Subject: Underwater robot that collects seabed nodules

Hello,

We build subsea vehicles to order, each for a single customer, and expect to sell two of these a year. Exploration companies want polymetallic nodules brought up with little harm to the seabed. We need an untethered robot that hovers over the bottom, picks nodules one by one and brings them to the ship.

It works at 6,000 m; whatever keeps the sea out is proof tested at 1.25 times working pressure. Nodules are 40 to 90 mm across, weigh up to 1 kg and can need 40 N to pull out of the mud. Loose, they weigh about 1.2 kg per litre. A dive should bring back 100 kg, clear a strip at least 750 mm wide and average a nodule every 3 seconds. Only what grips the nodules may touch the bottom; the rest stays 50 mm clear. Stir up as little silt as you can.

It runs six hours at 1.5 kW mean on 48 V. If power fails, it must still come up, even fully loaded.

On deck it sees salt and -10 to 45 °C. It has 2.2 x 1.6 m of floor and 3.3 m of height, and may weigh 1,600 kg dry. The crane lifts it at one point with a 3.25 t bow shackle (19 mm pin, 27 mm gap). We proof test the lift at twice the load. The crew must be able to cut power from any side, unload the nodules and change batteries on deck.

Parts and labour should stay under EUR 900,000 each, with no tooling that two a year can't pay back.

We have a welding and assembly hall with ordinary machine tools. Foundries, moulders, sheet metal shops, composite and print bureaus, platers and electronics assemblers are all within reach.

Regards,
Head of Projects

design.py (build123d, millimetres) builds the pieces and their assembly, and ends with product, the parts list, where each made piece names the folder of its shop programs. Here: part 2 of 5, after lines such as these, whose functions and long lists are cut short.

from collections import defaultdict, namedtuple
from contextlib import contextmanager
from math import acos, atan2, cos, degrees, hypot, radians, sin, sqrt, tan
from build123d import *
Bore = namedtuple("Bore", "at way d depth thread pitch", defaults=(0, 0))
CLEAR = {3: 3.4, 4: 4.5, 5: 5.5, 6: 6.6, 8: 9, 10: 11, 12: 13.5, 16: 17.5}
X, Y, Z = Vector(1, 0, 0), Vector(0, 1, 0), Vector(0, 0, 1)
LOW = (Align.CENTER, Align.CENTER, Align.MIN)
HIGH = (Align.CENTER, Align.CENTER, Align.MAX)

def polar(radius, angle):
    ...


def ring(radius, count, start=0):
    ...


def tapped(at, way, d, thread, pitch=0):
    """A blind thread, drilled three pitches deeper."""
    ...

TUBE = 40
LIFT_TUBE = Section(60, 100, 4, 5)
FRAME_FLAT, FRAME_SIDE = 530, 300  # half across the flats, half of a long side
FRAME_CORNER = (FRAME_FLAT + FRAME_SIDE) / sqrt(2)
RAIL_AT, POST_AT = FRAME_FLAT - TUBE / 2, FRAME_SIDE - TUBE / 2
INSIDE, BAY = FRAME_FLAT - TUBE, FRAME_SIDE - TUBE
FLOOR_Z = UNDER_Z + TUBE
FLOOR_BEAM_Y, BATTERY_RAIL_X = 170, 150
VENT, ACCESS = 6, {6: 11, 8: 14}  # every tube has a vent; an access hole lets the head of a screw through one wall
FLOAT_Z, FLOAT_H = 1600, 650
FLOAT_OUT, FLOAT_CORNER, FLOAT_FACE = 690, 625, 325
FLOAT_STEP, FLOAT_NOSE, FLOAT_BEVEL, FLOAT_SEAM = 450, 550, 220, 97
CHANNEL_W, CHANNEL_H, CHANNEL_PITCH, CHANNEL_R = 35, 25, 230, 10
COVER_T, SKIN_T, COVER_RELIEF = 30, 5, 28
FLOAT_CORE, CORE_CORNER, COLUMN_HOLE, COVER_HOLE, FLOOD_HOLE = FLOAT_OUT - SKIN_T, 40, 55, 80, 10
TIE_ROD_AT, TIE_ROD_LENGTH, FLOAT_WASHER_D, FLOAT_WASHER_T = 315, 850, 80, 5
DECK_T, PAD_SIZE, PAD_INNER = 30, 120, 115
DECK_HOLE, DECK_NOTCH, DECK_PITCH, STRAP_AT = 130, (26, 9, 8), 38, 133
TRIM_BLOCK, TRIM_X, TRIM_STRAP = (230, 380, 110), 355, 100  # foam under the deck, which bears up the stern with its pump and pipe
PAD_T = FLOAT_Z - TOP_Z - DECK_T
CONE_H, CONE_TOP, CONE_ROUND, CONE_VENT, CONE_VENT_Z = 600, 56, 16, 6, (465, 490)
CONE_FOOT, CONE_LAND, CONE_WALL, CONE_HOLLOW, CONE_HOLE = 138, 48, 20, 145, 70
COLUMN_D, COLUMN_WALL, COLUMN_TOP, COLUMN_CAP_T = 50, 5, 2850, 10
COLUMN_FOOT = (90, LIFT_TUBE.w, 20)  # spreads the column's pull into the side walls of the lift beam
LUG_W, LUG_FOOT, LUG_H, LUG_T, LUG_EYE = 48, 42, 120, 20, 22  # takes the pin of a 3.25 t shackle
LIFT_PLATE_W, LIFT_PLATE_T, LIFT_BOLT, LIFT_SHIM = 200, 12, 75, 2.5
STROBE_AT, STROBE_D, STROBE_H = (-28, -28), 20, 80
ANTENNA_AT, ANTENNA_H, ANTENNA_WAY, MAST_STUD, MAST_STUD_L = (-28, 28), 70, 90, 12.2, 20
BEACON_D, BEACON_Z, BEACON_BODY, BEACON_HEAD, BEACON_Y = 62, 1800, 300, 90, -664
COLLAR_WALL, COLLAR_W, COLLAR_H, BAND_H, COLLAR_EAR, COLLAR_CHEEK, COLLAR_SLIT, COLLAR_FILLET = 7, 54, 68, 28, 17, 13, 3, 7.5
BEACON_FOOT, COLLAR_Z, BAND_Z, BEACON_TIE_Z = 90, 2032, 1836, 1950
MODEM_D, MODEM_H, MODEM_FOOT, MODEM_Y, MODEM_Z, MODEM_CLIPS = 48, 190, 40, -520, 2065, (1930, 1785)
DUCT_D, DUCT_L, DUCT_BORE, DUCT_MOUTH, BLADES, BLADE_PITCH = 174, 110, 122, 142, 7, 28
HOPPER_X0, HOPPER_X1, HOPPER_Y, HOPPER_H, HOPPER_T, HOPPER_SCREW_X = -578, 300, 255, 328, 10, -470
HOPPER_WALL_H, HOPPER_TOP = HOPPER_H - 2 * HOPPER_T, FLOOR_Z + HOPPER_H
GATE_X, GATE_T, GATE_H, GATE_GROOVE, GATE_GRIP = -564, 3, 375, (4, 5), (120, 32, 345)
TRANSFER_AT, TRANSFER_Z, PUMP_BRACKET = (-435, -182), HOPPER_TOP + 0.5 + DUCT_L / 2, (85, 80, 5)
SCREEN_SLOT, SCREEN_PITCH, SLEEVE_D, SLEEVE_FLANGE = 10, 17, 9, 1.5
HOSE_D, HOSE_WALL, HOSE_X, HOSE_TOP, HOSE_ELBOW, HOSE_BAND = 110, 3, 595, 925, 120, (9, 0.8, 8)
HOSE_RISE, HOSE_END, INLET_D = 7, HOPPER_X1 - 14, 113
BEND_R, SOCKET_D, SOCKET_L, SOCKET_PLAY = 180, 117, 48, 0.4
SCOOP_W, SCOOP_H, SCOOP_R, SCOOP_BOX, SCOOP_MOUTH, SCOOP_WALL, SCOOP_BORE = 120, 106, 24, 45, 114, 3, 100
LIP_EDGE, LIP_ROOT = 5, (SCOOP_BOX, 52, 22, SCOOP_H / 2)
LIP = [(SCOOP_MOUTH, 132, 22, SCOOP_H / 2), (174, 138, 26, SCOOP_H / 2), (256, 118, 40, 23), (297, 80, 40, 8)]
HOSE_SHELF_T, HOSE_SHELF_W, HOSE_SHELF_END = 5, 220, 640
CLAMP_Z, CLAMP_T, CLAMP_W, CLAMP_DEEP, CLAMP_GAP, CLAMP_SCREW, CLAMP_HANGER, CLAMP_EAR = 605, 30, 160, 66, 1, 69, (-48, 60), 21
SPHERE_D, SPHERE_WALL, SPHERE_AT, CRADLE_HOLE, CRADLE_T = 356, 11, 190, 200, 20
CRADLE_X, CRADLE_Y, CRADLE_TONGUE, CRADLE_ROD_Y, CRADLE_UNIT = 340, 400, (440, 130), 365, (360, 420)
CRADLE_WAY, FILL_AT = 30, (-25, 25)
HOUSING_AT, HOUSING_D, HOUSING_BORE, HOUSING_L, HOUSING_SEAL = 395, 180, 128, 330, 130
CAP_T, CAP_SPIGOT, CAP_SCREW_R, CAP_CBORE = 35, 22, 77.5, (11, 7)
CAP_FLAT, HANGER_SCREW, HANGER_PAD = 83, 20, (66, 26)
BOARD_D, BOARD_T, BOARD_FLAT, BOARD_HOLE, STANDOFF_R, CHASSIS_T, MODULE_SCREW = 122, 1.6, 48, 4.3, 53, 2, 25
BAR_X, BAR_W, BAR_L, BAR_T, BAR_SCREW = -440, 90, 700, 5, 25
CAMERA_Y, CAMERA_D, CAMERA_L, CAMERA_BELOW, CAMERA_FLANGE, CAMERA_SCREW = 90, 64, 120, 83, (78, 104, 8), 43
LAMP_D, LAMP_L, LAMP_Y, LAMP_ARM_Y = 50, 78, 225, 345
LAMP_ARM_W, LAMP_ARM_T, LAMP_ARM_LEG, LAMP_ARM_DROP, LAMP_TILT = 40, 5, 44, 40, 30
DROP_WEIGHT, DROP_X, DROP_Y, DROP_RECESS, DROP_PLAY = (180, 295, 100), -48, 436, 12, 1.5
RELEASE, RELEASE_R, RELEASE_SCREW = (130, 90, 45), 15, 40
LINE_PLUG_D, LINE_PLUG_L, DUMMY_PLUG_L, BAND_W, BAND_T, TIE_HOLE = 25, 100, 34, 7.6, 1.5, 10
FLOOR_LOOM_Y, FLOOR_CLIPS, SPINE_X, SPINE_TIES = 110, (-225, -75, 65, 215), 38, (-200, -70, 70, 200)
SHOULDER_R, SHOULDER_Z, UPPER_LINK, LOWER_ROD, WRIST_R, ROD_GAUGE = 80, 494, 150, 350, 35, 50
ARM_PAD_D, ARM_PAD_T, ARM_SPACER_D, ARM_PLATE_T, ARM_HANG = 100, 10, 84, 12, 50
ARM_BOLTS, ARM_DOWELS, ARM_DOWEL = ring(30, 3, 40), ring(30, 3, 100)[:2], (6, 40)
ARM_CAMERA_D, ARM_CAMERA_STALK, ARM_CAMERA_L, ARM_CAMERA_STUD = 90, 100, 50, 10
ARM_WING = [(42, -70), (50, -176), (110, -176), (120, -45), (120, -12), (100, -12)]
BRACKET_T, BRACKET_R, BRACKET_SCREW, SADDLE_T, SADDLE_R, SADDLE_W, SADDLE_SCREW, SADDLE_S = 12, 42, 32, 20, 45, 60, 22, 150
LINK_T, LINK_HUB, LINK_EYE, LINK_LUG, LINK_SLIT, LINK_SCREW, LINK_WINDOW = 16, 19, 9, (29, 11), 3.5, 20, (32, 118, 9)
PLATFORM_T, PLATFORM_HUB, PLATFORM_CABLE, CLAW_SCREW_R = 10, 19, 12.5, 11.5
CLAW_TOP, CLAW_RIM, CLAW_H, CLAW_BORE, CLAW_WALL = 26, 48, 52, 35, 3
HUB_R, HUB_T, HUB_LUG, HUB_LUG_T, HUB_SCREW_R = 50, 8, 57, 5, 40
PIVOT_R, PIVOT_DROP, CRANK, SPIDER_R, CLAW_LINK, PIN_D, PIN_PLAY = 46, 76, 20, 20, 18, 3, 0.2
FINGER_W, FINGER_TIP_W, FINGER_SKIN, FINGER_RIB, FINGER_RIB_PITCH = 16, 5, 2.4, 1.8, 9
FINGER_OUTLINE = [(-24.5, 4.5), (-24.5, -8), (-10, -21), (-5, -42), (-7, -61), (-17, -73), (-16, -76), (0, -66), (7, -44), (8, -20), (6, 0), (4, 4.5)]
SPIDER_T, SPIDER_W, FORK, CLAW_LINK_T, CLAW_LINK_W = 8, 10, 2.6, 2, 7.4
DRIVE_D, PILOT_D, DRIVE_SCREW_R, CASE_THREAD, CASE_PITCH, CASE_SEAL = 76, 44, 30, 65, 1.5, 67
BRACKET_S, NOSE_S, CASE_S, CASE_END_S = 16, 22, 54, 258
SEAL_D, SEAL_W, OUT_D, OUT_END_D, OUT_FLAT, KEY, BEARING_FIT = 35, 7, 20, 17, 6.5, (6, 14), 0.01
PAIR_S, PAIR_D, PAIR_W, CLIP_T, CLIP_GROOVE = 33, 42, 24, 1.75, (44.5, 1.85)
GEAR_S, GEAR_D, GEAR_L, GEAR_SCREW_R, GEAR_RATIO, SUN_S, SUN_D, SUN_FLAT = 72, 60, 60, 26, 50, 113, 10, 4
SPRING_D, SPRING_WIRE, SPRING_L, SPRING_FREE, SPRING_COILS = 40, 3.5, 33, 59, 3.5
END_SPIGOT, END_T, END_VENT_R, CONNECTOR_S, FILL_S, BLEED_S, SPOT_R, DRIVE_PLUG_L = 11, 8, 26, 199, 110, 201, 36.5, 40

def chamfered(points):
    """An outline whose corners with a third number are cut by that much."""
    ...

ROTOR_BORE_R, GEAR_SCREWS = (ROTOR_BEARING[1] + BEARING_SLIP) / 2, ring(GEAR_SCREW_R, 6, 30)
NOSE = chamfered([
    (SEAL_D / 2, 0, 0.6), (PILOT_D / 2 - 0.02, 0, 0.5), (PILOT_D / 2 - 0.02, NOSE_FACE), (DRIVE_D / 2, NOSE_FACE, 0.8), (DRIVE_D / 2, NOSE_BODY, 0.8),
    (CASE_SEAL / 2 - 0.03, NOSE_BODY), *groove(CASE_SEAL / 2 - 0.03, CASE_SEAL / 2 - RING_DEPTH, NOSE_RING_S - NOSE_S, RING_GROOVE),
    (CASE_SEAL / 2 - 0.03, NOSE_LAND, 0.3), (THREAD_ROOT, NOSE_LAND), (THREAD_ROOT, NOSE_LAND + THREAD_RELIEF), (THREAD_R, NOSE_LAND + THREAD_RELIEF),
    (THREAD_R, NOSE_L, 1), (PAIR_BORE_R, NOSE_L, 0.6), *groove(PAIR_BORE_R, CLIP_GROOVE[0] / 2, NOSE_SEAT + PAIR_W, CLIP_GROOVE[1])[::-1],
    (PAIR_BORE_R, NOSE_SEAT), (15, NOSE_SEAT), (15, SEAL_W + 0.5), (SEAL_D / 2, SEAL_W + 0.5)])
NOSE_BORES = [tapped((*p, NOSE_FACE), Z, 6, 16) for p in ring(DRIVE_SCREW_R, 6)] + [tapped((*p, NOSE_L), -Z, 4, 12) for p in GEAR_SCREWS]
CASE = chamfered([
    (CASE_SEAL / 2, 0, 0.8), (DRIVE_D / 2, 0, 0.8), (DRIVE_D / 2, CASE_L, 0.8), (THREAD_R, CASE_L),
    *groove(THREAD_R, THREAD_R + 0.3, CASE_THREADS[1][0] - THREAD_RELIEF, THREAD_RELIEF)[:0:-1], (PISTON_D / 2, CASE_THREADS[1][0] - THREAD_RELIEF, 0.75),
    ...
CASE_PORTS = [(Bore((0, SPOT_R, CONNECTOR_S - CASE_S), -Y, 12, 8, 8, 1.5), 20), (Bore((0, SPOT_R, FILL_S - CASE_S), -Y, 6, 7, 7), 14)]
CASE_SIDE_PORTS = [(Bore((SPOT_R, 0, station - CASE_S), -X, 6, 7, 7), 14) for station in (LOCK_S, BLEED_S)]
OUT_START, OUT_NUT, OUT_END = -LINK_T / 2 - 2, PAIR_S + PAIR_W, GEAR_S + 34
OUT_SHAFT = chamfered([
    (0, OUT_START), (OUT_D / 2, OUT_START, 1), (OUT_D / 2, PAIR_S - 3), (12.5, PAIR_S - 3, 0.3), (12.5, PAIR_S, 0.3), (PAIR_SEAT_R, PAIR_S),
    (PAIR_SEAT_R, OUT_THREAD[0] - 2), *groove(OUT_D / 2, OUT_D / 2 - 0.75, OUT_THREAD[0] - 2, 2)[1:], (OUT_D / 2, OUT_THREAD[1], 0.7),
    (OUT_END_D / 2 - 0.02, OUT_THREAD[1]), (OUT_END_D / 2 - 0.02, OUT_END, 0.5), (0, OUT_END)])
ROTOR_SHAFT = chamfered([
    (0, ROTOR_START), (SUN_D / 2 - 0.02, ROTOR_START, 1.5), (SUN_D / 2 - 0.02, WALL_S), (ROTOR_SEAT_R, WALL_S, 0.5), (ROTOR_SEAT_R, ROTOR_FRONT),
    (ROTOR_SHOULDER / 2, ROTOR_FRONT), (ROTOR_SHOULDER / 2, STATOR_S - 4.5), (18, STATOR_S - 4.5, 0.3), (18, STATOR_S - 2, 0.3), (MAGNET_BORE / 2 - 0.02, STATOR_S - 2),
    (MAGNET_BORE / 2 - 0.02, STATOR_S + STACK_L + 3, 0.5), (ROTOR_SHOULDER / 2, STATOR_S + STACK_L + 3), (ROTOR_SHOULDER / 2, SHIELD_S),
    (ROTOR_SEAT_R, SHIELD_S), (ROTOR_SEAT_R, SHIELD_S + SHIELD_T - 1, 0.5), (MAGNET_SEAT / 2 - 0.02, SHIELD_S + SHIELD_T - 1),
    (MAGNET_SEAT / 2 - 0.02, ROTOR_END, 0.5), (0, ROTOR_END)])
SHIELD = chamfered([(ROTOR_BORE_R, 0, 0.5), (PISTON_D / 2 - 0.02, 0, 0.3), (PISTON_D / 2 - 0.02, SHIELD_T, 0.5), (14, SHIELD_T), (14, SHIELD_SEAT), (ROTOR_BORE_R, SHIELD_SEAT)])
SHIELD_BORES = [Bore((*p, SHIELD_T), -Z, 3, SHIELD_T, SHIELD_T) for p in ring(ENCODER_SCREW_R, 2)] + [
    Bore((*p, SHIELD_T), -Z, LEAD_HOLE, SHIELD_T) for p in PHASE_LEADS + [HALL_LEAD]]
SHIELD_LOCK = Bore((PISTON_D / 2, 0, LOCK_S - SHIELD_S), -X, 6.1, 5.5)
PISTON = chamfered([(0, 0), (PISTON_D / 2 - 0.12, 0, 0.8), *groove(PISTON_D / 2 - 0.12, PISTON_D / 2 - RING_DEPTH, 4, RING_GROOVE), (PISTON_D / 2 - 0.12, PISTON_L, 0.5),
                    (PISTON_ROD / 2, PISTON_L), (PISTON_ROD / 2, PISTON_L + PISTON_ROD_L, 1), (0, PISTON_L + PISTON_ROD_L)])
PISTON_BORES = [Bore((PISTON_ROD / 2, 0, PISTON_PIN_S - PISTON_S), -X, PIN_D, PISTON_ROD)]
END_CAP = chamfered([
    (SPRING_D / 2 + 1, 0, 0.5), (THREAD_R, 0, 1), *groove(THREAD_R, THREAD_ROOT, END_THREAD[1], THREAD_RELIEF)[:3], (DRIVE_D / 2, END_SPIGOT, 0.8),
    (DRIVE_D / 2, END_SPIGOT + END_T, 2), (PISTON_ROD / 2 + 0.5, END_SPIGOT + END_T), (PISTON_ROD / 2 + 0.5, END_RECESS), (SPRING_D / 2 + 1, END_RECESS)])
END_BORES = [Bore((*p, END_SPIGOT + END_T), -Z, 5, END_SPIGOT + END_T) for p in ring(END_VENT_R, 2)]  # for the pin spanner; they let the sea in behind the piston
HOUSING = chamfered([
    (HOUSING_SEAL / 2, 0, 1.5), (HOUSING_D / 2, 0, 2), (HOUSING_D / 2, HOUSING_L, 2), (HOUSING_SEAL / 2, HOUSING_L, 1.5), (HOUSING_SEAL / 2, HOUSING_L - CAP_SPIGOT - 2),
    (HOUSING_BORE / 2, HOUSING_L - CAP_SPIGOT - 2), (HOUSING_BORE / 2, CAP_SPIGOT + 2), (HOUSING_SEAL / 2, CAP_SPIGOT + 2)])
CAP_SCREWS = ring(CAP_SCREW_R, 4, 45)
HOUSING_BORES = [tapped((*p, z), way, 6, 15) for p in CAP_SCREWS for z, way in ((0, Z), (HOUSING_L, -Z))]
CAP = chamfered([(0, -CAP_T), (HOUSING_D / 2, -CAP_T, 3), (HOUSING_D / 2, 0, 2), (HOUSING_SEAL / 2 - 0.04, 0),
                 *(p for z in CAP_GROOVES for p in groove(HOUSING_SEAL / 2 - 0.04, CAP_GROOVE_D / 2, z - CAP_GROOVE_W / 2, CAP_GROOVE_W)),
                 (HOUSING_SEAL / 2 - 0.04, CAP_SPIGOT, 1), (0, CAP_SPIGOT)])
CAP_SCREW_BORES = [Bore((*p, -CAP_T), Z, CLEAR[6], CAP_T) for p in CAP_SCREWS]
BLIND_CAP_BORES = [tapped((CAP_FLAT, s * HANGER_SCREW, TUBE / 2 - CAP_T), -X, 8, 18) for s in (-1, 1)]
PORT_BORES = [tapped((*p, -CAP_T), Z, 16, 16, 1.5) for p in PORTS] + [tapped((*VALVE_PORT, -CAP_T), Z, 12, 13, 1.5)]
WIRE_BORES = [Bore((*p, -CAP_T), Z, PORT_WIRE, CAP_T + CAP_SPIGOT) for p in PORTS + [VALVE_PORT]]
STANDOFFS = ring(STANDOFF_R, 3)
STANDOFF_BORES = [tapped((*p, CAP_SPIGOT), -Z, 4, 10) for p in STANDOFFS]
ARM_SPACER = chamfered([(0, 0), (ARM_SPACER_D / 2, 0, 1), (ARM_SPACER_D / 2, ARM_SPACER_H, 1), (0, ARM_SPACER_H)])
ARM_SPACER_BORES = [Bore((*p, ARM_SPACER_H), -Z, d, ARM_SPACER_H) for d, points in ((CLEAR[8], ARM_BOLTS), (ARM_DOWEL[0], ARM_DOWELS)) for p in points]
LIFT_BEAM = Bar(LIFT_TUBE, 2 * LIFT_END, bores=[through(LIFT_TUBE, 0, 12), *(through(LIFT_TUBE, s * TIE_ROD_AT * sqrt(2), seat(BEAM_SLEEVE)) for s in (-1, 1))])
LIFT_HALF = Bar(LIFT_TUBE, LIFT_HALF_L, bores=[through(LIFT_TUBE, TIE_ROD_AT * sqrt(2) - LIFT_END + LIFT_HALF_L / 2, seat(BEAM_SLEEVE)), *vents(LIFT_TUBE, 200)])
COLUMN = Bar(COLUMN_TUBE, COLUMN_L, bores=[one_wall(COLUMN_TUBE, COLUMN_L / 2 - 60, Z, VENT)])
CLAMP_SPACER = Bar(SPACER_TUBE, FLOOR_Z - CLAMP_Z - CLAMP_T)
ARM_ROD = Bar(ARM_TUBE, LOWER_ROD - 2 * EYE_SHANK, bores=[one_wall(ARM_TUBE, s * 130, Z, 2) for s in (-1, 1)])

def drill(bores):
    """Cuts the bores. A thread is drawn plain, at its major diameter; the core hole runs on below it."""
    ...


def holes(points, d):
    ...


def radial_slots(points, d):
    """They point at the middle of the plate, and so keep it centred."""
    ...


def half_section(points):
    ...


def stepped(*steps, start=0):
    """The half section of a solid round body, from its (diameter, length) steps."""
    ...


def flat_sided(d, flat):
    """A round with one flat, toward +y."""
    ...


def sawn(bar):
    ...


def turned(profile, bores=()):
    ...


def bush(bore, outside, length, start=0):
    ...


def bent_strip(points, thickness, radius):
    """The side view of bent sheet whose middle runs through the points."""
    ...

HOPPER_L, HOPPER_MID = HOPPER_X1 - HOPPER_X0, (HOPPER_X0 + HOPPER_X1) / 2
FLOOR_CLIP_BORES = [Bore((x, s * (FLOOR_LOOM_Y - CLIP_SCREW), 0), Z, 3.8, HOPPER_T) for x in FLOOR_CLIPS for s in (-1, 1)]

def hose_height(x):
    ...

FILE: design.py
def hopper_floor_outline():
    with BuildSketch() as sketch:
        with Locations((HOPPER_MID, 0)):
            Rectangle(HOPPER_L, 2 * HOPPER_Y)
        holes([(HOPPER_SCREW_X, s * FLOOR_BEAM_Y) for s in (-1, 1)], SLEEVE_D)
        with Locations((HOPPER_MID, 0)), GridLocations(190, 100, 5, 2):
            Circle(CLEAR[6] / 2, mode=Mode.SUBTRACT)  # drains
    return sketch.sketch


def make_hopper_floor():
    with BuildPart() as floor:
        extrude(hopper_floor_outline(), amount=HOPPER_T)
        drill(FLOOR_CLIP_BORES)
    return floor.part


def make_hopper_side():
    """Its inner face, with the groove for the gate, is toward +z."""
    with BuildPart() as side:
        Box(HOPPER_L, HOPPER_WALL_H, HOPPER_T, align=LOW)
        with Locations((GATE_X - HOPPER_MID, 0, HOPPER_T)):
            Box(GATE_GROOVE[0], HOPPER_WALL_H, GATE_GROOVE[1], align=HIGH, mode=Mode.SUBTRACT)
    return side.part


def make_hopper_inlet_wall():
    with BuildPart() as wall:
        with BuildSketch():
            Rectangle(2 * (HOPPER_Y - HOPPER_T), HOPPER_H - HOPPER_T, align=(Align.CENTER, Align.MIN))
            holes([(0, hose_height(HOPPER_X1 - HOPPER_T / 2) - FLOOR_Z - HOPPER_T)], INLET_D)
        extrude(amount=HOPPER_T)
    return wall.part


def make_hopper_lid():
    """The transfer pump draws through the slots, at the far end from the inlet and above the load."""
    start = GATE_X + GATE_GROOVE[0] / 2
    with BuildPart() as lid:
        with BuildSketch():
            with Locations((start, 0)):
                Rectangle(HOPPER_X1 - HOPPER_T - start, 2 * HOPPER_Y, align=(Align.MIN, Align.CENTER))
            for k in range(-3, 4):
                with Locations((TRANSFER_AT[0] + k * SCREEN_PITCH, TRANSFER_AT[1])):
                    SlotOverall(2 * sqrt((DUCT_BORE / 2) ** 2 - (k * SCREEN_PITCH) ** 2), SCREEN_SLOT, rotation=90, mode=Mode.SUBTRACT)
        extrude(amount=HOPPER_T)
    return lid.part


def make_hopper_gate():
    """Its weight keeps it down in the grooves; it is drawn up and out by the hand hole."""
    with BuildPart() as gate:
        with BuildSketch():
            Rectangle(2 * (HOPPER_Y - HOPPER_T + GATE_GROOVE[1] - 1), GATE_H, align=(Align.CENTER, Align.MIN))
            chamfer(vertices().group_by(Axis.Y)[0], 4)
            fillet(vertices().group_by(Axis.Y)[-1], 30)
            with Locations((0, GATE_GRIP[2])):
                SlotOverall(*GATE_GRIP[:2], mode=Mode.SUBTRACT)
        extrude(amount=GATE_T)
    return gate.part


def make_hose_shelf():
    with BuildPart() as shelf:
        with BuildSketch():
            with Locations((RAIL_AT - HOSE_X, 0)):
                RectangleRounded(HOSE_SHELF_END - RAIL_AT, HOSE_SHELF_W, 8, align=(Align.MIN, Align.CENTER))
            with Locations((HOSE_D / 2, 0)):
                SlotCenterToCenter(HOSE_D, HOSE_D + 4, mode=Mode.SUBTRACT)
            holes([(CLAMP_HANGER[0], s * CLAMP_HANGER[1]) for s in (-1, 1)], CLEAR[8])
        extrude(amount=HOSE_SHELF_T)
    return shelf.part


def make_clamp_spacer():
    return sawn(CLAMP_SPACER)


CLAMP_BACK_BORES = [tapped((-CLAMP_GAP, s * CLAMP_SCREW, CLAMP_T / 2), -X, 6, 21) for s in (-1, 1)] + [
    Bore((CLAMP_HANGER[0], s * CLAMP_HANGER[1], CLAMP_T), -Z, 8, CLAMP_T, CLAMP_T) for s in (-1, 1)]
CLAMP_FRONT_BORES = [Bore((CLAMP_EAR, s * CLAMP_SCREW, CLAMP_T / 2), -X, CLEAR[6], CLAMP_EAR) for s in (-1, 1)]


def make_hose_clamp_back():
    with BuildPart() as back:
        with BuildSketch():
            with Locations((-CLAMP_GAP, 0)):
                Rectangle(CLAMP_DEEP - CLAMP_GAP, CLAMP_W, align=(Align.MAX, Align.CENTER))
            fillet(vertices().group_by(Axis.X)[0], 8)
            Circle(HOSE_D / 2, mode=Mode.SUBTRACT)
        extrude(amount=CLAMP_T)
        drill(CLAMP_BACK_BORES)
    return back.part


def make_hose_clamp_front():
    with BuildPart() as front:
        with BuildSketch():
            Circle(CLAMP_DEEP - 3)
            Rectangle(2 * CLAMP_EAR, CLAMP_W)
            fillet(vertices().filter_by(lambda v: abs(v.Y) < CLAMP_DEEP), 6)
            split(bisect_by=Plane.YZ.offset(CLAMP_GAP))
            Circle(HOSE_D / 2, mode=Mode.SUBTRACT)
        extrude(amount=CLAMP_T)
        drill(CLAMP_FRONT_BORES)
    return front.part


def socket_section():
    """Takes the hose or the spigot of a bend from above; the stop is z = 0."""
    bore, r = HOSE_D / 2 - HOSE_WALL, (HOSE_D + SOCKET_PLAY) / 2
    return half_section(chamfered([(bore + 1, 0), (bore + 1, -12), (HOSE_D / 2 - 1, -12), (SOCKET_D / 2, -4), (SOCKET_D / 2, SOCKET_L, 1), (r, SOCKET_L, 1), (r, 0)]))


def lip_section(station, rim, floor, depth, wall=0, short=0):
    half = [(-wall, rim - wall), (LIP_EDGE - wall, rim - wall), (depth - wall, floor)]
    with BuildSketch(Plane.XY.offset(short - station)) as sketch:
        Polygon(*half[::-1], *((x, -y) for x, y in half), align=None)
    return sketch.sketch


def make_scoop():
    """Its mouth is toward -z, its floor toward +x. The claws let go over the lip; the nodules roll down it, and the flow draws them in."""
    bore = HOSE_D / 2 - HOSE_WALL
    with BuildPart() as scoop:
        with BuildSketch(Plane.XY.offset(-12)):
            Circle(HOSE_D / 2)
        with BuildSketch(Plane.XY.offset(-SCOOP_BOX)) as throat:
            RectangleRounded(SCOOP_H, SCOOP_W, SCOOP_R)
        loft()
        extrude(throat.sketch, amount=SCOOP_BOX - SCOOP_MOUTH)
        loft([lip_section(*row) for row in (LIP_ROOT, *LIP)], ruled=True)
        loft([lip_section(*row, SCOOP_WALL, SCOOP_WALL * (row == LIP[-1])) for row in LIP], ruled=True, mode=Mode.SUBTRACT)
        revolve(socket_section(), Axis.Z)
        Cylinder(HOSE_D / 2, 12, align=HIGH)
        revolve(half_section([(0, 0), (bore, 0), (bore, -12), (SCOOP_BORE / 2 - 0.1, -SCOOP_BOX), (SCOOP_BORE / 2 - 0.1, -SCOOP_MOUTH), (0, -SCOOP_MOUTH)]), Axis.Z, mode=Mode.SUBTRACT)
    return scoop.part


# ================================================================ Ballast cradles, dry housings and top deck
SPHERE_PLACES = [(s * SPHERE_AT, t * SPHERE_AT) for s in (-1, 1) for t in (-1, 1)]
CRADLE_RODS = [(s * POST_AT, t * CRADLE_ROD_Y) for s in (-1, 1) for t in (-1, 1)]
HOUSING_ANGLES = {"drive": 180, "power": 270, "computer": 90}
TIE_RODS = [(s * TIE_ROD_AT, t * TIE_ROD_AT) for s in (-1, 1) for t in (-1, 1)]


def make_sphere_cradle():
    half = [CRADLE_TONGUE, (CRADLE_X, CRADLE_TONGUE[1] + CRADLE_TONGUE[0] - CRADLE_X), (CRADLE_X, CRADLE_Y), (-CRADLE_X, CRADLE_Y)]
    with BuildPart() as cradle:
        with BuildSketch():
            Polygon(*half, *((x, -y) for x, y in half[::-1]), align=None)
            fillet(vertices(), 20)
            holes(SPHERE_PLACES, CRADLE_HOLE)
            holes([polar(HOUSING_AT, angle) for angle in HOUSING_ANGLES.values()], HOUSING_D + 3)
            radial_slots(CRADLE_RODS, CLEAR[8])
            holes([(x, 0) for x in CRADLE_UNIT], CLEAR[8])
            holes([(0, 0)], CRADLE_WAY)
            holes([(s * SPINE_X + t * (LINE_PLUG_D + BAND_T) / 2, y) for s in (-1, 1) for t in (-1, 1) for y in SPINE_TIES], TIE_HOLE)
        extrude(amount=CRADLE_T)
    return cradle.part


def make_top_deck():
    with BuildPart() as deck:
        with BuildSketch():
            Polygon(*(tuple((Rot(0, 0, 90 * k) * Pos(FRAME_FLAT, s * FRAME_SIDE)).position)[:2] for k in range(4) for s in (-1, 1)), align=None)
            for reach, count, start in ((FRAME_FLAT, 15, 0), (FRAME_CORNER, 8, 45)):  # the toothed edge of a grating, on a plain sheet
                with PolarLocations(reach, 4, start), GridLocations(0, DECK_PITCH, 1, count):
                    RectangleRounded(2 * DECK_NOTCH[1], DECK_NOTCH[0], DECK_NOTCH[2], mode=Mode.SUBTRACT)
            holes([(0, 0)], DECK_HOLE)
            radial_slots(TIE_RODS, CLEAR[16])
            with PolarLocations(INSIDE - BAND_T / 2, 4):
                holes([(0, s * STRAP_AT) for s in (-1, 1)], TIE_HOLE)
            holes([(TRIM_X + s * (TRIM_BLOCK[0] + BAND_T) / 2, t * TRIM_STRAP) for s in (-1, 1) for t in (-1, 1)], TIE_HOLE)
            holes(ring(230, 4), 90)  # lets the air out at launch
        extrude(amount=DECK_T)
    return deck.part


# At 600 bar the seal bore bears 217 MPa, and 271 in the proof test at 750 bar; grade 5 titanium yields at some 830
def make_housing_tube():
    return turned(HOUSING, HOUSING_BORES)


def end_cap(bores, flat=None):
    with BuildPart() as cap:
        revolve(half_section(CAP), Axis.Z)
        if flat:
            split(bisect_by=Plane.YZ.offset(flat), keep=Keep.BOTTOM)
        drill(CAP_SCREW_BORES + [Bore((*p, -CAP_T), Z, *CAP_CBORE) for p in CAP_SCREWS] + bores)
    return cap.part


def make_housing_blind_cap():
    return end_cap(BLIND_CAP_BORES, CAP_FLAT)


def make_housing_connector_cap():
    return end_cap(PORT_BORES + WIRE_BORES + STANDOFF_BORES)


def board_outline():
    """Round, with a flat that lets the wires pass."""
    with BuildSketch() as sketch:
        Circle(BOARD_D / 2)
        split(bisect_by=Plane.YZ.offset(-BOARD_FLAT))
        holes(STANDOFFS, BOARD_HOLE)
    return sketch.sketch


def make_driver_board():
    with BuildPart() as board:
        extrude(board_outline(), amount=BOARD_T)
    return board.part


def make_power_board():
    with BuildPart() as board:
        extrude(board_outline(), amount=BOARD_T)
    return board.part


def make_outlet_board():
    with BuildPart() as board:
        extrude(board_outline(), amount=BOARD_T)
    return board.part


def make_chassis_disc():
    with BuildPart() as disc:
        extrude(board_outline(), amount=CHASSIS_T)
        drill([Bore((0, s * MODULE_SCREW, 0), Z, CLEAR[4], CHASSIS_T) for s in (-1, 1)])
    return disc.part


# ================================================================ Lifting mast and float
LIFT_PLATE_BORES = [Bore((s * LIFT_BOLT, -TUBE / 2, LIFT_PLATE_T), -Z, 12, LIFT_PLATE_T, LIFT_PLATE_T) for s in (-1, 1)]


def make_lift_beam():
    return sawn(LIFT_BEAM)


def make_lift_half_beam():
    return sawn(LIFT_HALF)


def make_mast_column():
    return sawn(COLUMN)


def make_lift_plate():
    half = [(LIFT_TUBE.w / 2 + 10, -LIFT_TUBE.h - 8), (LIFT_PLATE_W / 2, -TUBE), (LIFT_PLATE_W / 2, 0)]
    with BuildPart() as plate:
        with BuildSketch():
            Polygon(*half, *((-x, y) for x, y in half[::-1]), align=None)
        extrude(amount=LIFT_PLATE_T)
        drill(LIFT_PLATE_BORES)
    return plate.part


def make_column_foot():
    """Its lower long edges are bevelled, so that the welds reach the side walls of the beam in their full thickness."""
    with BuildPart() as foot:
        Box(*COLUMN_FOOT, align=LOW)
        chamfer(edges().filter_by(Axis.X).group_by(Axis.Z)[0], LIFT_TUBE.r)
        drill([Bore((0, 0, COLUMN_FOOT[2]), -Z, 12, COLUMN_FOOT[2])])  # drains the column through the beam
    return foot.part


def make_column_cap():
    with BuildPart() as cap:
        Cylinder(COLUMN_D / 2, COLUMN_CAP_T, align=LOW)
    return cap.part


def make_lifting_lug():
    eye = LUG_H - LUG_W / 2
    with BuildPart() as lug:
        with BuildSketch():
            Polygon((-LUG_FOOT / 2, 0), (LUG_FOOT / 2, 0), (LUG_W / 2, eye), (-LUG_W / 2, eye), align=None)
            with Locations((0, eye)):
                Circle(LUG_W / 2)
            holes([(0, eye)], LUG_EYE)
        extrude(amount=LUG_T)
    return lug.part


def make_float_pad():
    with BuildPart() as pad:
        with BuildSketch():
            RectangleRounded(PAD_SIZE, PAD_SIZE, 10)
            holes([(0, 0)], 20)
            Rectangle(PAD_SIZE, FLOOD_HOLE, align=(Align.MAX, Align.CENTER), mode=Mode.SUBTRACT)  # floods the shaft of the tie rod
        extrude(amount=PAD_T)
    return pad.part


def make_float_washer():
    with BuildPart() as washer:
        with BuildSketch():
            Circle(FLOAT_WASHER_D / 2)
            holes([(0, 0)], CLEAR[16])
            holes(ring(21, 4), VENT)  # let the air out of the shaft
        extrude(amount=FLOAT_WASHER_T)
    return washer.part


# All the lift comes from bought blocks of syntactic foam; facings and covers are solid skins that fend off knocks
def float_facing(left, right):
    with BuildPart() as facing:
        with BuildSketch():
            Polygon((left, 0), (right, 0), (right, FLOAT_H), (left, FLOAT_H), align=None)
            with GridLocations(CHANNEL_PITCH, 0, 3, 1):
                RectangleRounded(CHANNEL_W, 2 * CHANNEL_H, CHANNEL_R, mode=Mode.SUBTRACT)
        extrude(amount=SKIN_T)
    return facing.part


def make_float_facing():
    return float_facing(-FLOAT_FACE, FLOAT_FACE)


def make_float_stern_facing():
    return float_facing(-FLOAT_FACE, FLOAT_SEAM)


def make_float_stern_strip():
    return float_facing(FLOAT_SEAM, FLOAT_FACE)


CORNER_OUT, CORNER_STEP, CORNER_NOSE = (size - FLOAT_FACE for size in (FLOAT_CORNER, FLOAT_STEP, FLOAT_NOSE))
CORNER_BEVEL = Plane((CORNER_NOSE, CORNER_NOSE, FLOAT_BEVEL), x_dir=(1, -1, 0), z_dir=(FLOAT_BEVEL, FLOAT_BEVEL, CORNER_STEP - CORNER_NOSE))


def make_float_corner_slab():
    with BuildPart() as slab:
        Box(CORNER_OUT, CORNER_STEP, FLOAT_H, align=Align.MIN)
    return slab.part


def make_float_corner_strip():
    with BuildPart() as strip:
        with Locations((0, CORNER_STEP)):
            Box(CORNER_STEP, CORNER_OUT - CORNER_STEP, FLOAT_H, align=Align.MIN)
    return strip.part


def make_float_nose():
    with BuildPart() as nose:
        with Locations((CORNER_STEP, CORNER_STEP)):
            Box(CORNER_NOSE - CORNER_STEP, CORNER_NOSE - CORNER_STEP, FLOAT_H, align=Align.MIN)
        split(bisect_by=CORNER_BEVEL, keep=Keep.BOTTOM)  # clears the wash of the canted thruster
    return nose.part


def float_cover_outline():
    half = [(FLOAT_CORE, 0), (FLOAT_CORE, FLOAT_FACE), (FLOAT_FACE, FLOAT_FACE), (FLOAT_FACE, FLOAT_CORE)]
    with BuildSketch() as sketch:
        Polygon(*half, *((-x, y) for x, y in half[::-1]), align=None)
        holes([(0, 0)], COVER_HOLE)
        holes([(s * TIE_ROD_AT, TIE_ROD_AT) for s in (-1, 1)], 2 * COVER_RELIEF)
    return sketch.sketch


def make_float_top_cover():
    with BuildPart() as cover:
        extrude(float_cover_outline(), amount=SKIN_T)
    return cover.part


def make_float_bottom_cover():
    """Slings go through its channels when the float is lifted off."""
    with BuildPart() as cover:
        extrude(float_cover_outline(), amount=COVER_T)
        with BuildSketch():
            with GridLocations(CHANNEL_PITCH, 0, 3, 1):
                Rectangle(CHANNEL_W, 3 * FLOAT_CORE)
            with GridLocations(0, CHANNEL_PITCH, 1, 3):
                Rectangle(3 * FLOAT_CORE, CHANNEL_W)
        extrude(amount=CHANNEL_H, mode=Mode.SUBTRACT)
    return cover.part


def cone_radius(z):
    return CONE_FOOT + (CONE_TOP - CONE_FOOT) * (z - CONE_LAND) / (CONE_H - CONE_LAND)


CONE = [(CONE_FOOT - CONE_WALL, 0), (CONE_FOOT, 0), (CONE_FOOT, CONE_LAND), (CONE_TOP, CONE_H), (CONE_HOLE / 2, CONE_H), (CONE_HOLE / 2, CONE_HOLLOW),
        (cone_radius(CONE_HOLLOW) - CONE_WALL, CONE_HOLLOW), (CONE_FOOT - CONE_WALL, CONE_LAND)]
CONE_VENTS = [Bore((*polar(cone_radius(z) + 1, a), z), -Vector(*polar(1, a)), CONE_VENT, cone_radius(z) + 2 - CONE_HOLE / 2)
              for z, start in zip(CONE_VENT_Z, (0, 30)) for a in range(start, 360, 60)]
# Both sockets open sideways into the bore, down which the antenna's lead runs beside the column
CONE_SOCKETS = [Bore((*p, CONE_H), -Z, MAST_STUD + 0.2, depth) for p, depth in ((STROBE_AT, MAST_STUD_L + 2), (ANTENNA_AT, ANTENNA_WAY))]


def make_mast_cone():
    """A flooded fairing of solid plastic, which weighs next to nothing in water. It stands clear of the column, so the crane puts no load on it."""
    with BuildPart() as cone:
        with BuildSketch(Plane.XZ):
            Polygon(*CONE, align=None)
            fillet(vertices().group_by(Axis.Y)[-1].sort_by(Axis.X)[-1], CONE_ROUND)
        revolve(axis=Axis.Z)
        drill(CONE_SOCKETS + CONE_VENTS)
        for bore in CONE_SOCKETS:  # the drill's point
            with Locations(Plane(Vector(bore.at) + bore.way * bore.depth, z_dir=bore.way)):
                Cone(bore.d / 2, 0, bore.d / 2 / tan(radians(59)), align=LOW, mode=Mode.SUBTRACT)
    return cone.part


def collar_outline(d, foot):
    outer = d / 2 + COLLAR_WALL
    with BuildSketch() as sketch:
        Circle(outer)
        Rectangle(foot, COLLAR_W, align=(Align.MAX, Align.CENTER))
        Rectangle(outer + COLLAR_EAR, 2 * COLLAR_CHEEK, align=(Align.MIN, Align.CENTER))
        fillet(vertices().filter_by(lambda v: abs(hypot(v.X, v.Y) - outer) < 0.01 and v.Y), COLLAR_FILLET)
        Circle(d / 2 + 0.02, mode=Mode.SUBTRACT)
    return sketch.sketch


def collar_bores(d, height):
    return [Bore((d / 2 + COLLAR_EAR, COLLAR_CHEEK, height / 2), -Y, CLEAR[5], COLLAR_CHEEK), Bore((d / 2 + COLLAR_EAR, 0, height / 2), -Y, 3.8, COLLAR_CHEEK)]


def collar(d, foot, height):
    """A slit ring on a foot that is bonded to the float; one screw draws it shut."""
    with BuildPart() as piece:
        extrude(collar_outline(d, foot), amount=height)
        Box(2 * d, COLLAR_SLIT, height, align=(Align.MIN, Align.CENTER, Align.MIN), mode=Mode.SUBTRACT)
        drill(collar_bores(d, height))
    return piece.part


def make_beacon_collar():
    return collar(BEACON_D, BEACON_FOOT, COLLAR_H)


def make_beacon_band():
    return collar(BEACON_D, BEACON_FOOT, BAND_H)


def make_modem_collar():
    return collar(MODEM_D, MODEM_FOOT, COLLAR_H)


# ================================================================ Sensor bar
LAMP_ARM_PATH = [(-LAMP_ARM_LEG, 0), (0, 0), (0, -LAMP_ARM_DROP)]
LAMP_ARM_PATH += [(LAMP_ARM_LEG * cos(radians(LAMP_TILT)), -LAMP_ARM_DROP - LAMP_ARM_LEG * sin(radians(LAMP_TILT)))]
LAMP_ARM_HOLE = 30
LAMP_SEAT = Pos(0, -LAMP_ARM_DROP) * Rot(0, 0, -LAMP_TILT) * Pos(LAMP_ARM_HOLE, 0) * Rot(90, 0, 0)
LAMP_ARM_BORE = Bore((-LAMP_ARM_HOLE, LAMP_ARM_T, 0), -Y, CLEAR[6], 2 * LAMP_ARM_T)


def make_sensor_bar():
    with BuildPart() as bar:
        with BuildSketch():
            RectangleRounded(BAR_W, BAR_L, 10)
            holes([(0, s * CAMERA_Y) for s in (-1, 1)], CAMERA_D + 0.4)
            holes([(0, s * CAMERA_Y + t * CAMERA_SCREW) for s in (-1, 1) for t in (-1, 1)], CLEAR[6])
            holes([(t * BAR_SCREW, s * FLOOR_BEAM_Y) for s in (-1, 1) for t in (-1, 1)], CLEAR[6])
            holes([(0, s * y) for s in (-1, 1) for y in (LAMP_Y, LAMP_ARM_Y - LAMP_ARM_HOLE)], CLEAR[6])
        extrude(amount=BAR_T)
    return bar.part


def make_lamp_arm():
    with BuildPart() as arm:
        extrude(bent_strip(LAMP_ARM_PATH, LAMP_ARM_T, LAMP_ARM_T), amount=LAMP_ARM_W / 2, both=True)
        drill([LAMP_ARM_BORE])
        with Locations(LAMP_SEAT):
            Cylinder(CLEAR[6] / 2, 2 * LAMP_ARM_T, mode=Mode.SUBTRACT)
    return arm.part


def make_drop_weight():
    """The recess takes the face of the magnet, so that a knock can't slide or turn it."""
    with BuildPart() as weight:
        with BuildSketch():
            RectangleRounded(*DROP_WEIGHT[:2], 15)
        extrude(amount=DROP_WEIGHT[2])
        with BuildSketch(Plane.XY.offset(DROP_WEIGHT[2])):
            RectangleRounded(RELEASE[0] + 2 * DROP_PLAY, RELEASE[1] + 2 * DROP_PLAY, RELEASE_R + DROP_PLAY)
        extrude(amount=-DROP_RECESS, mode=Mode.SUBTRACT)
    return weight.part


# ================================================================ Shoulder drive
def make_drive_nose():
    return turned(NOSE, NOSE_BORES)


def make_drive_case():
    return turned(CASE, [b for port, spot in CASE_PORTS + CASE_SIDE_PORTS for b in (port, Bore(port.at, -port.way, spot, 3))])


def make_output_shaft():
    with BuildPart() as shaft:
        revolve(half_section(OUT_SHAFT), Axis.Z)
        with BuildSketch(Plane((0, OUT_D / 2, 0), x_dir=Z, z_dir=Y)):
            SlotOverall(KEY[1], KEY[0])  # DIN 6885 key seat
        extrude(amount=-3.5, mode=Mode.SUBTRACT)
        with Locations((0, OUT_FLAT, GEAR_S)):
            Box(OUT_D, OUT_D, GEAR_L, align=(Align.CENTER, Align.MIN, Align.MIN), mode=Mode.SUBTRACT)
    return shaft.part


def make_rotor_shaft():
    with BuildPart() as shaft:
        revolve(half_section(ROTOR_SHAFT), Axis.Z)
        with Locations((0, SUN_FLAT, GEAR_S + GEAR_L + 1)):
            Box(OUT_D, OUT_D, GEAR_L, align=(Align.CENTER, Align.MIN, Align.MAX), mode=Mode.SUBTRACT)
    return shaft.part


def make_bearing_shield():
    return turned(SHIELD, SHIELD_BORES + [SHIELD_LOCK])


def make_compensator_piston():
    return turned(PISTON, PISTON_BORES)


def make_compensator_spring():
    return bush(SPRING_D - 2 * SPRING_WIRE, SPRING_D, SPRING_L)

def make_drive_end_cap():
    return turned(END_CAP, END_BORES)


BRACKET_BORES = [tapped((s * BRACKET_SCREW, ARM_HANG, BRACKET_T / 2), -Y, 6, 16) for s in (-1, 1)]
SADDLE_BORES = [tapped((s * SADDLE_SCREW, ARM_HANG, SADDLE_T / 2), -Y, 6, 10) for s in (-1, 1)]


def make_drive_bracket():
    with BuildPart() as bracket:
        with BuildSketch():
            Circle(BRACKET_R)
            Rectangle(2 * BRACKET_R, ARM_HANG, align=(Align.CENTER, Align.MIN))
            holes([(0, 0)], PILOT_D)
            holes(ring(DRIVE_SCREW_R, 6), CLEAR[6])
        extrude(amount=BRACKET_T)
        drill(BRACKET_BORES)
    return bracket.part


def make_drive_saddle():
    with BuildPart() as saddle:
        with BuildSketch():
            Circle(SADDLE_R)
            Rectangle(SADDLE_W, ARM_HANG, align=(Align.CENTER, Align.MIN))
            fillet(vertices().filter_by(lambda v: 10 < v.Y < ARM_HANG - 1), 8)
            holes([(0, 0)], DRIVE_D + 0.6)
        extrude(amount=SADDLE_T)
        drill(SADDLE_BORES)
    return saddle.part


# ================================================================ Delta arm
def on_legs(points):
    return [tuple((Rot(0, 0, 120 * k) * Pos(*p)).position)[:2] for k in range(3) for p in points]


BRACKET_HANGERS = [(SHOULDER_R + s * BRACKET_SCREW, -BRACKET_S - BRACKET_T / 2) for s in (-1, 1)]
SADDLE_HANGERS = [(SHOULDER_R + s * SADDLE_SCREW, -SADDLE_S - SADDLE_T / 2) for s in (-1, 1)]
ARM_PLATE_BORES = [Bore((*p, ARM_PLATE_T), -Z, CLEAR[d], ARM_PLATE_T) for d, points in ((6, on_legs(BRACKET_HANGERS + SADDLE_HANGERS)), (8, ARM_BOLTS)) for p in points]
ARM_PLATE_BORES += [Bore((0, 0, ARM_PLATE_T), -Z, ARM_CAMERA_STUD, ARM_PLATE_T, ARM_PLATE_T)] + [Bore((*p, ARM_PLATE_T), -Z, ARM_DOWEL[0] + 0.1, ARM_PLATE_T) for p in ARM_DOWELS]


def make_arm_plate():
    with BuildPart() as plate:
        with BuildSketch():
            Polygon(*on_legs(ARM_WING), align=None)
            fillet(vertices(), 6)
            with PolarLocations(0, 3), Locations((SHOULDER_R, -FILL_S + 15)):
                SlotOverall(80, 30, rotation=90, mode=Mode.SUBTRACT)  # reaches the oil plug
        extrude(amount=ARM_PLATE_T)
        drill(ARM_PLATE_BORES)
    return plate.part


def make_arm_spacer():
    return turned(ARM_SPACER, ARM_SPACER_BORES)


LINK_BORES = [Bore((-LINK_SCREW, LINK_LUG[1], 0), -Y, CLEAR[5], LINK_LUG[1]), Bore((-LINK_SCREW, -LINK_LUG[1], 0), Y, 5, LINK_LUG[1], LINK_LUG[1])]
LINK_KEYWAY = OUT_D / 2 + 2.8


def link_outline():
    lean = acos((LINK_HUB - LINK_EYE) / UPPER_LINK)
    hub, eye = polar(LINK_HUB, degrees(lean)), polar(LINK_EYE, degrees(lean))
    with BuildSketch() as sketch:
        Circle(LINK_HUB)
        with Locations((UPPER_LINK, 0)):
            Circle(LINK_EYE)
        Polygon((hub[0], -hub[1]), (UPPER_LINK + eye[0], -eye[1]), (UPPER_LINK + eye[0], eye[1]), hub, align=None)
        Rectangle(LINK_LUG[0], 2 * LINK_LUG[1], align=(Align.MAX, Align.CENTER))
        fillet(vertices().filter_by(lambda v: abs(abs(v.Y) - LINK_LUG[1]) < 0.01), 3.5)
        with Locations(((LINK_WINDOW[0] + LINK_WINDOW[1]) / 2, 0)):
            SlotOverall(LINK_WINDOW[1] - LINK_WINDOW[0], LINK_WINDOW[2], mode=Mode.SUBTRACT)
        holes([(0, 0)], OUT_D + 0.02)
    return sketch.sketch


def make_upper_link():
    with BuildPart() as link:
        extrude(link_outline(), amount=LINK_T / 2, both=True)
        Box(LINK_KEYWAY, KEY[0] + 0.02, LINK_T, align=(Align.MIN, Align.CENTER, Align.CENTER), mode=Mode.SUBTRACT)
        Box(2 * LINK_LUG[0], LINK_SLIT, LINK_T, align=(Align.MAX, Align.CENTER, Align.CENTER), mode=Mode.SUBTRACT)
        drill(LINK_BORES + [Bore((UPPER_LINK, 0, LINK_T / 2), -Z, 5, LINK_T, LINK_T)])
    return link.part


def make_lower_rod():
    return sawn(ARM_ROD)


def star(hub, arm, width, root):
    """A hub with three arms."""
    with BuildSketch() as sketch:
        Circle(hub)
        with PolarLocations(0, 3):
            Rectangle(arm, width, align=(Align.MIN, Align.CENTER))
        fillet(vertices().filter_by(lambda v: abs(hypot(v.X, v.Y) - hub) < 0.01), root)
    return sketch.sketch


def cross_bores(radius, width, d, thread=0):
    """Across the end of each arm of a star."""
    return [Bore(tuple((Rot(0, 0, a) * Pos(radius, width / 2)).position), Vector(*polar(1, a - 90)), d, width, thread) for a in (0, 120, 240)]


PLATFORM_BORES = cross_bores(WRIST_R, LINK_T, 5, LINK_T)
CLAW_SCREWS = ring(CLAW_SCREW_R, 3, 60)


def make_platform():
    with BuildPart() as platform:
        extrude(star(PLATFORM_HUB, WRIST_R + 6, LINK_T, 3.5), amount=PLATFORM_T / 2, both=True)
        drill([Bore((*p, PLATFORM_T / 2), -Z, d, PLATFORM_T) for p, d in [((0, 0), PLATFORM_CABLE)] + [(p, CLEAR[3]) for p in CLAW_SCREWS]] + PLATFORM_BORES)
    return platform.part


# ================================================================ Claw
HUB_SCREWS = ring(HUB_SCREW_R, 3, 60)
HUB_DROP = PLATFORM_T / 2 + CLAW_H


def make_claw_cone():
    flare = (CLAW_RIM - CLAW_TOP) / CLAW_H
    inner = CLAW_TOP - CLAW_WALL + flare * CLAW_WALL
    with BuildPart() as cone:
        revolve(half_section([(PLATFORM_CABLE / 2, 0), (PLATFORM_CABLE / 2, -CLAW_WALL), (inner, -CLAW_WALL), (CLAW_BORE, -CLAW_WALL - (CLAW_BORE - inner) / flare),
                              (CLAW_BORE, -CLAW_H), (CLAW_RIM, -CLAW_H), (CLAW_TOP, 0)]), Axis.Z)
        drill([Bore((*p, 0), -Z, CLEAR[3], CLAW_WALL) for p in CLAW_SCREWS] + [Bore((*p, -CLAW_H), Z, 2.3, 10) for p in HUB_SCREWS])
    return cone.part


def make_claw_hub():
    pivot, gap = HUB_DROP - PIVOT_DROP, FINGER_W + 0.8
    with BuildPart() as hub:
        with BuildSketch():
            Circle(HUB_R)
            Circle(CLAW_BORE - 1, mode=Mode.SUBTRACT)
            holes(HUB_SCREWS, CLEAR[3])
        extrude(amount=-HUB_T)
        for angle in (0, 120, 240):
            for offset in (gap / 2, -gap / 2 - HUB_LUG_T):
                with BuildSketch(Plane.XZ.rotated((0, 0, angle)).offset(offset)):
                    Polygon((CLAW_BORE, 0), (CLAW_BORE, -HUB_T), (PIVOT_R - 5, pivot - 7), (PIVOT_R + 5, pivot - 7), (HUB_LUG, pivot + 4), (HUB_R - 2, 0), align=None)
                    holes([(PIVOT_R, pivot)], PIN_D)
                extrude(amount=HUB_LUG_T)
    return hub.part


def make_claw_finger():
    """An open-work finger about its pivot: two skins and cross ribs. The fork at -x takes the link."""
    tip = min(z for _, z in FINGER_OUTLINE)
    with BuildSketch(Plane.XZ) as windows:
        Polygon(*FINGER_OUTLINE, align=None)
        offset(amount=-FINGER_SKIN, kind=Kind.INTERSECTION)
        with Locations((0, -FINGER_RIB_PITCH * 4.5)), GridLocations(0, FINGER_RIB_PITCH, 1, 5):
            bays = Rectangle(80, FINGER_RIB_PITCH - FINGER_RIB, mode=Mode.PRIVATE)
        add(bays, mode=Mode.INTERSECT)
    with BuildPart() as finger:
        with BuildSketch(Plane.XZ):
            Polygon(*FINGER_OUTLINE, align=None)
            holes([(0, 0)], PIN_D + PIN_PLAY)
            holes([(-CRANK, 0)], PIN_D)
        extrude(amount=FINGER_W / 2, both=True)
        extrude(windows.sketch, amount=FINGER_W, both=True, mode=Mode.SUBTRACT)
        with BuildSketch(Plane.YZ):
            half = [(FINGER_TIP_W / 2, tip), (FINGER_W / 2, -42), (FINGER_W / 2, 10)]
            Polygon(*half, *((-y, z) for y, z in half[::-1]), align=None)
        extrude(amount=40, both=True, mode=Mode.INTERSECT)
        with Locations((-CRANK, 0, 1)):
            Box(16, FORK, 13, mode=Mode.SUBTRACT)
    return finger.part


SPIDER_BORES = cross_bores(SPIDER_R, SPIDER_W, PIN_D)
SPIDER_FORK = SPIDER_R - 6


def spider_outline():
    with BuildSketch() as sketch:
        add(star(8, SPIDER_R + 4, SPIDER_W, 2.5))
        with PolarLocations(SPIDER_FORK + 10, 3):
            SlotOverall(20, FORK, mode=Mode.SUBTRACT)
        holes([(0, 0)], CLEAR[4])
    return sketch.sketch


def make_claw_spider():
    with BuildPart() as spider:
        extrude(spider_outline(), amount=SPIDER_T / 2, both=True)
        drill(SPIDER_BORES)
    return spider.part


def make_claw_link():
    with BuildPart() as link:
        with BuildSketch():
            SlotCenterToCenter(CLAW_LINK, CLAW_LINK_W)
            holes([(s * CLAW_LINK / 2, 0) for s in (-1, 1)], PIN_D + PIN_PLAY)
        extrude(amount=CLAW_LINK_T)
    return link.part


# ================================================================ Standard parts
SCREW_HEAD = {3: (5.5, 2.5), 4: (7, 3), 5: (8.5, 4), 6: (10, 5), 8: (13, 6)}  # head, key
NUT = {6: (10, 5.2, 7), 8: (13, 6.8, 9.2), 12: (18, 7.5, 0), 16: (24, 14.8, 19.6)}  # across flats, hexagon, over the insert


def shank(d, length):
    return half_section(chamfered([(0, 0), (0, -length), (d / 2, -length, 0.6 if d > 3 else 0.4), (d / 2, 0)]))


def make_socket_screw(d, length):
    head, key = SCREW_HEAD[d]
    with BuildPart() as screw:
        revolve(shank(d, length), Axis.Z)
        revolve(half_section(chamfered([(0, 0), (head / 2, 0), (head / 2, d, d / 12), (0, d)])), Axis.Z)
        with BuildSketch(Plane.XY.offset(d)):
            RegularPolygon(key / 2, 6, major_radius=False)
        extrude(amount=-0.55 * d, mode=Mode.SUBTRACT)
    return screw.part


def make_button_screw(d, length):
    head, high = {3: 5.7, 6: 10.5}[d], 0.55 * d
    with BuildPart() as screw:
        revolve(shank(d, length), Axis.Z)
        revolve(half_section([(0, 0), (head / 2, 0), (head / 2, 0.15 * high), (0.45 * head, 0.4 * high), (0.2 * head + 0.4, high), (0, high)]), Axis.Z)
        with BuildSketch(Plane.XY.offset(high)):
            RegularPolygon(0.3 * d, 6, major_radius=False)
        extrude(amount=-0.6 * high, mode=Mode.SUBTRACT)
    return screw.part


def make_tapping_screw(d, length):
    head, high = 1.9 * d, 0.83 * d
    with BuildPart() as screw:
        revolve(half_section([(0, -length), (0.1 * d, -length), (d / 2, 0.8 * d - length), (d / 2, 0), (head / 2, 0), (head / 2, 0.58 * high), (head / 3, high), (0, high)]), Axis.Z)
        with Locations((0, 0, high)), PolarLocations(0, 2, angular_range=180):
            Box(0.9 * d, 0.2 * d, high, mode=Mode.SUBTRACT)
    return screw.part


def make_hex_bolt(d, length):
    with BuildPart() as bolt:
        revolve(shank(d, length), Axis.Z)
        with BuildSketch():
            RegularPolygon(NUT[d][0] / 2, 6, major_radius=False)
        extrude(amount=NUT[d][1])
    return bolt.part


def make_lock_nut(d):
    flats, high, over = NUT[d]
    with BuildPart() as nut:
        with BuildSketch():
            RegularPolygon(flats / 2, 6, major_radius=False)
        extrude(amount=high)
        with Locations((0, 0, high)):
            Cone(0.47 * flats, 0.4 * flats, over - high, align=LOW)
        drill([Bore((0, 0, 0), Z, d, over)])
    return nut.part


def make_threaded_rod(d, length):
    return turned(chamfered([(0, 0), (0, -length), (d / 2, -length, 0.6), (d / 2, 0)]))


def make_o_ring(bore, cord):
    with BuildPart() as seal:
        Torus((bore + cord) / 2, cord / 2)
    return seal.part


def make_spring_pin(d, length):
    return turned(chamfered([(0.3 * d, -length / 2), (d / 2, -length / 2, d / 10), (d / 2, length / 2, d / 10), (0.3 * d, length / 2)]))


def make_eye_bolt():
    """DIN 580 M8."""
    with BuildPart() as bolt:
        revolve(shank(8, 13), Axis.Z)
        revolve(half_section([(0, 0), (10, 0), (10, 2.7), (2.2, 6), (0, 6)]), Axis.Z)
        with Locations(Location((0, 0, 18.5), (90, 0, 0))):
            Torus(14, 4)
    return bolt.part


def make_knurled_pin(length):
    """For the plastic pieces. The end that goes in last has a short knurl, which is drawn plain"""
    return turned(chamfered([(0, -length / 2), (PIN_D / 2, -length / 2, 0.3), (PIN_D / 2, length / 2, 0.3), (0, length / 2)]))


def make_standoff(length):
    with BuildPart() as standoff:
        with BuildSketch():
            RegularPolygon(3.5, 6, major_radius=False)
        extrude(amount=length)
        revolve(shank(4, 8), Axis.Z)
        drill([Bore((0, 0, length), -Z, 4, 10)])
    return standoff.part


def make_parallel_key():
    with BuildPart() as key:
        with BuildSketch():
            SlotOverall(KEY[1], KEY[0])
        extrude(amount=KEY[0])
    return key.part


def make_ring_nut():
    with BuildPart() as nut:
        revolve(half_section([(OUT_D / 2, 0), (13, 0), (16, 2), (16, 6), (OUT_D / 2, 6)]), Axis.Z)
        with PolarLocations(16, 4):
            Box(4, 4, 14, mode=Mode.SUBTRACT)
    return nut.part


def make_circlip():
    outer = CLIP_GROOVE[0] / 2 - 0.05
    with BuildPart() as clip:
        with BuildSketch():
            Circle(outer)
            with Locations((0.8, 0)):
                Circle(19, mode=Mode.SUBTRACT)
            with Locations((outer, 0)):
                Rectangle(5.9, 17, align=(Align.MAX, Align.CENTER))
            Circle(outer, mode=Mode.INTERSECT)
            Rectangle(30, 7, align=(Align.MIN, Align.CENTER), mode=Mode.SUBTRACT)
            holes([(18.3, s * 6) for s in (-1, 1)], 2.5)
        extrude(amount=CLIP_T)
    return clip.part


def make_shaft_seal():
    r = OUT_D / 2
    return turned([(r + 1, 0), (SEAL_D / 2, 0), (SEAL_D / 2, SEAL_W), (SEAL_D / 2 - 1.8, SEAL_W), (SEAL_D / 2 - 1.8, 1.8), (r + 2.4, 1.8), (r + 2.4, 6), (r + 0.8, 6), (r, 5), (r, 4.4), (r + 1, 2.5)])


# ================================================================ Bought units of the drives and claws
def make_gear_ring():
    with BuildPart() as case:
        revolve(half_section([(9, -3), (PAIR_D / 2 - 0.02, -3), (PAIR_D / 2 - 0.02, 0), (GEAR_D / 2, 0), (GEAR_D / 2, GEAR_L), (10.05, GEAR_L),
                              (10.05, GEAR_L - 6), (22.05, GEAR_L - 6), (22.05, 2), (9, 2)]), Axis.Z)
        drill([Bore((*p, 0), Z, CLEAR[4], GEAR_L) for p in GEAR_SCREWS])
    return case.part


def make_gear_carrier():
    with BuildPart() as carrier:
        revolve(stepped((44, SUN_S - GEAR_S - 2.2), start=2.1), Axis.Z)
        extrude(flat_sided(OUT_END_D + 0.02, OUT_FLAT + 0.02), amount=OUT_END - GEAR_S + 1, mode=Mode.SUBTRACT)
    return carrier.part


def make_gear_sun():
    with BuildPart() as sun:
        revolve(stepped((26, GEAR_S + GEAR_L - SUN_S - 6.1), (20, 6.1)), Axis.Z)
        extrude(flat_sided(SUN_D + 0.02, SUN_FLAT + 0.02), amount=GEAR_L, mode=Mode.SUBTRACT)
    return sun.part


FRAMELESS_MOTOR_OD = 60  # stator's outer diameter
FRAMELESS_MOTOR_STACK = 10  # length of the lamination stack
FRAMELESS_MOTOR_LEN = 19.0  # stator's length over both end windings
FRAMELESS_MOTOR_GAP_D = 43  # stator's inner diameter
FRAMELESS_MOTOR_GAP = 0.6  # air gap between rotor and stator
FRAMELESS_MOTOR_BORE = 33  # rotor's bore
FRAMELESS_MOTOR_RIM = 1.8  # bare rim on the stack's end faces, outside the windings
FRAMELESS_MOTOR_SLOTS = 18  # stator slots
FRAMELESS_MOTOR_POLES = 20  # rotor poles
FRAMELESS_MOTOR_HALL = 3  # Hall sensors, hung from a board over the upper windings down to the rotor's magnets; 0 if none
FRAMELESS_MOTOR_BOARD = 2.5  # height that the sensor board adds at +z
FRAMELESS_MOTOR_WIRE = 1.6  # phase lead's outer diameter


def make_frameless_motor_stack():
    with BuildPart() as stack:
        with Locations((0, 0, FRAMELESS_MOTOR_STACK / 2)):
            Cylinder(FRAMELESS_MOTOR_OD / 2, FRAMELESS_MOTOR_STACK)
            Cylinder(FRAMELESS_MOTOR_GAP_D / 2, FRAMELESS_MOTOR_STACK, mode=Mode.SUBTRACT)
        with Locations((0, 0, FRAMELESS_MOTOR_STACK / 2)):
            with PolarLocations(FRAMELESS_MOTOR_GAP_D / 2, FRAMELESS_MOTOR_SLOTS):
                Box(2.4, 1.2, FRAMELESS_MOTOR_STACK, mode=Mode.SUBTRACT)  # slot mouths between the teeth
    return stack.part


def make_frameless_motor_windings():
    tall = (FRAMELESS_MOTOR_LEN - FRAMELESS_MOTOR_STACK) / 2
    outer, inner = FRAMELESS_MOTOR_OD / 2 - FRAMELESS_MOTOR_RIM, FRAMELESS_MOTOR_GAP_D / 2 + 1.3
    with BuildPart() as windings:
        for z in (-tall / 2, FRAMELESS_MOTOR_STACK + tall / 2):
            with Locations((0, 0, z)):
                Cylinder(outer, tall)
                Cylinder(inner, tall, mode=Mode.SUBTRACT)
        ends = windings.edges().filter_by(GeomType.CIRCLE).group_by(Axis.Z)
        chamfer(ends[0] + ends[-1], tall * 0.3)
        for z in (-tall, FRAMELESS_MOTOR_STACK + tall):
            with Locations((0, 0, z)):
                with PolarLocations((outer + inner) / 2, FRAMELESS_MOTOR_SLOTS):
                    Box(outer - inner + 2, 0.5 + FRAMELESS_MOTOR_OD / 150, tall * 1.5, mode=Mode.SUBTRACT)  # between the coils
    return windings.part
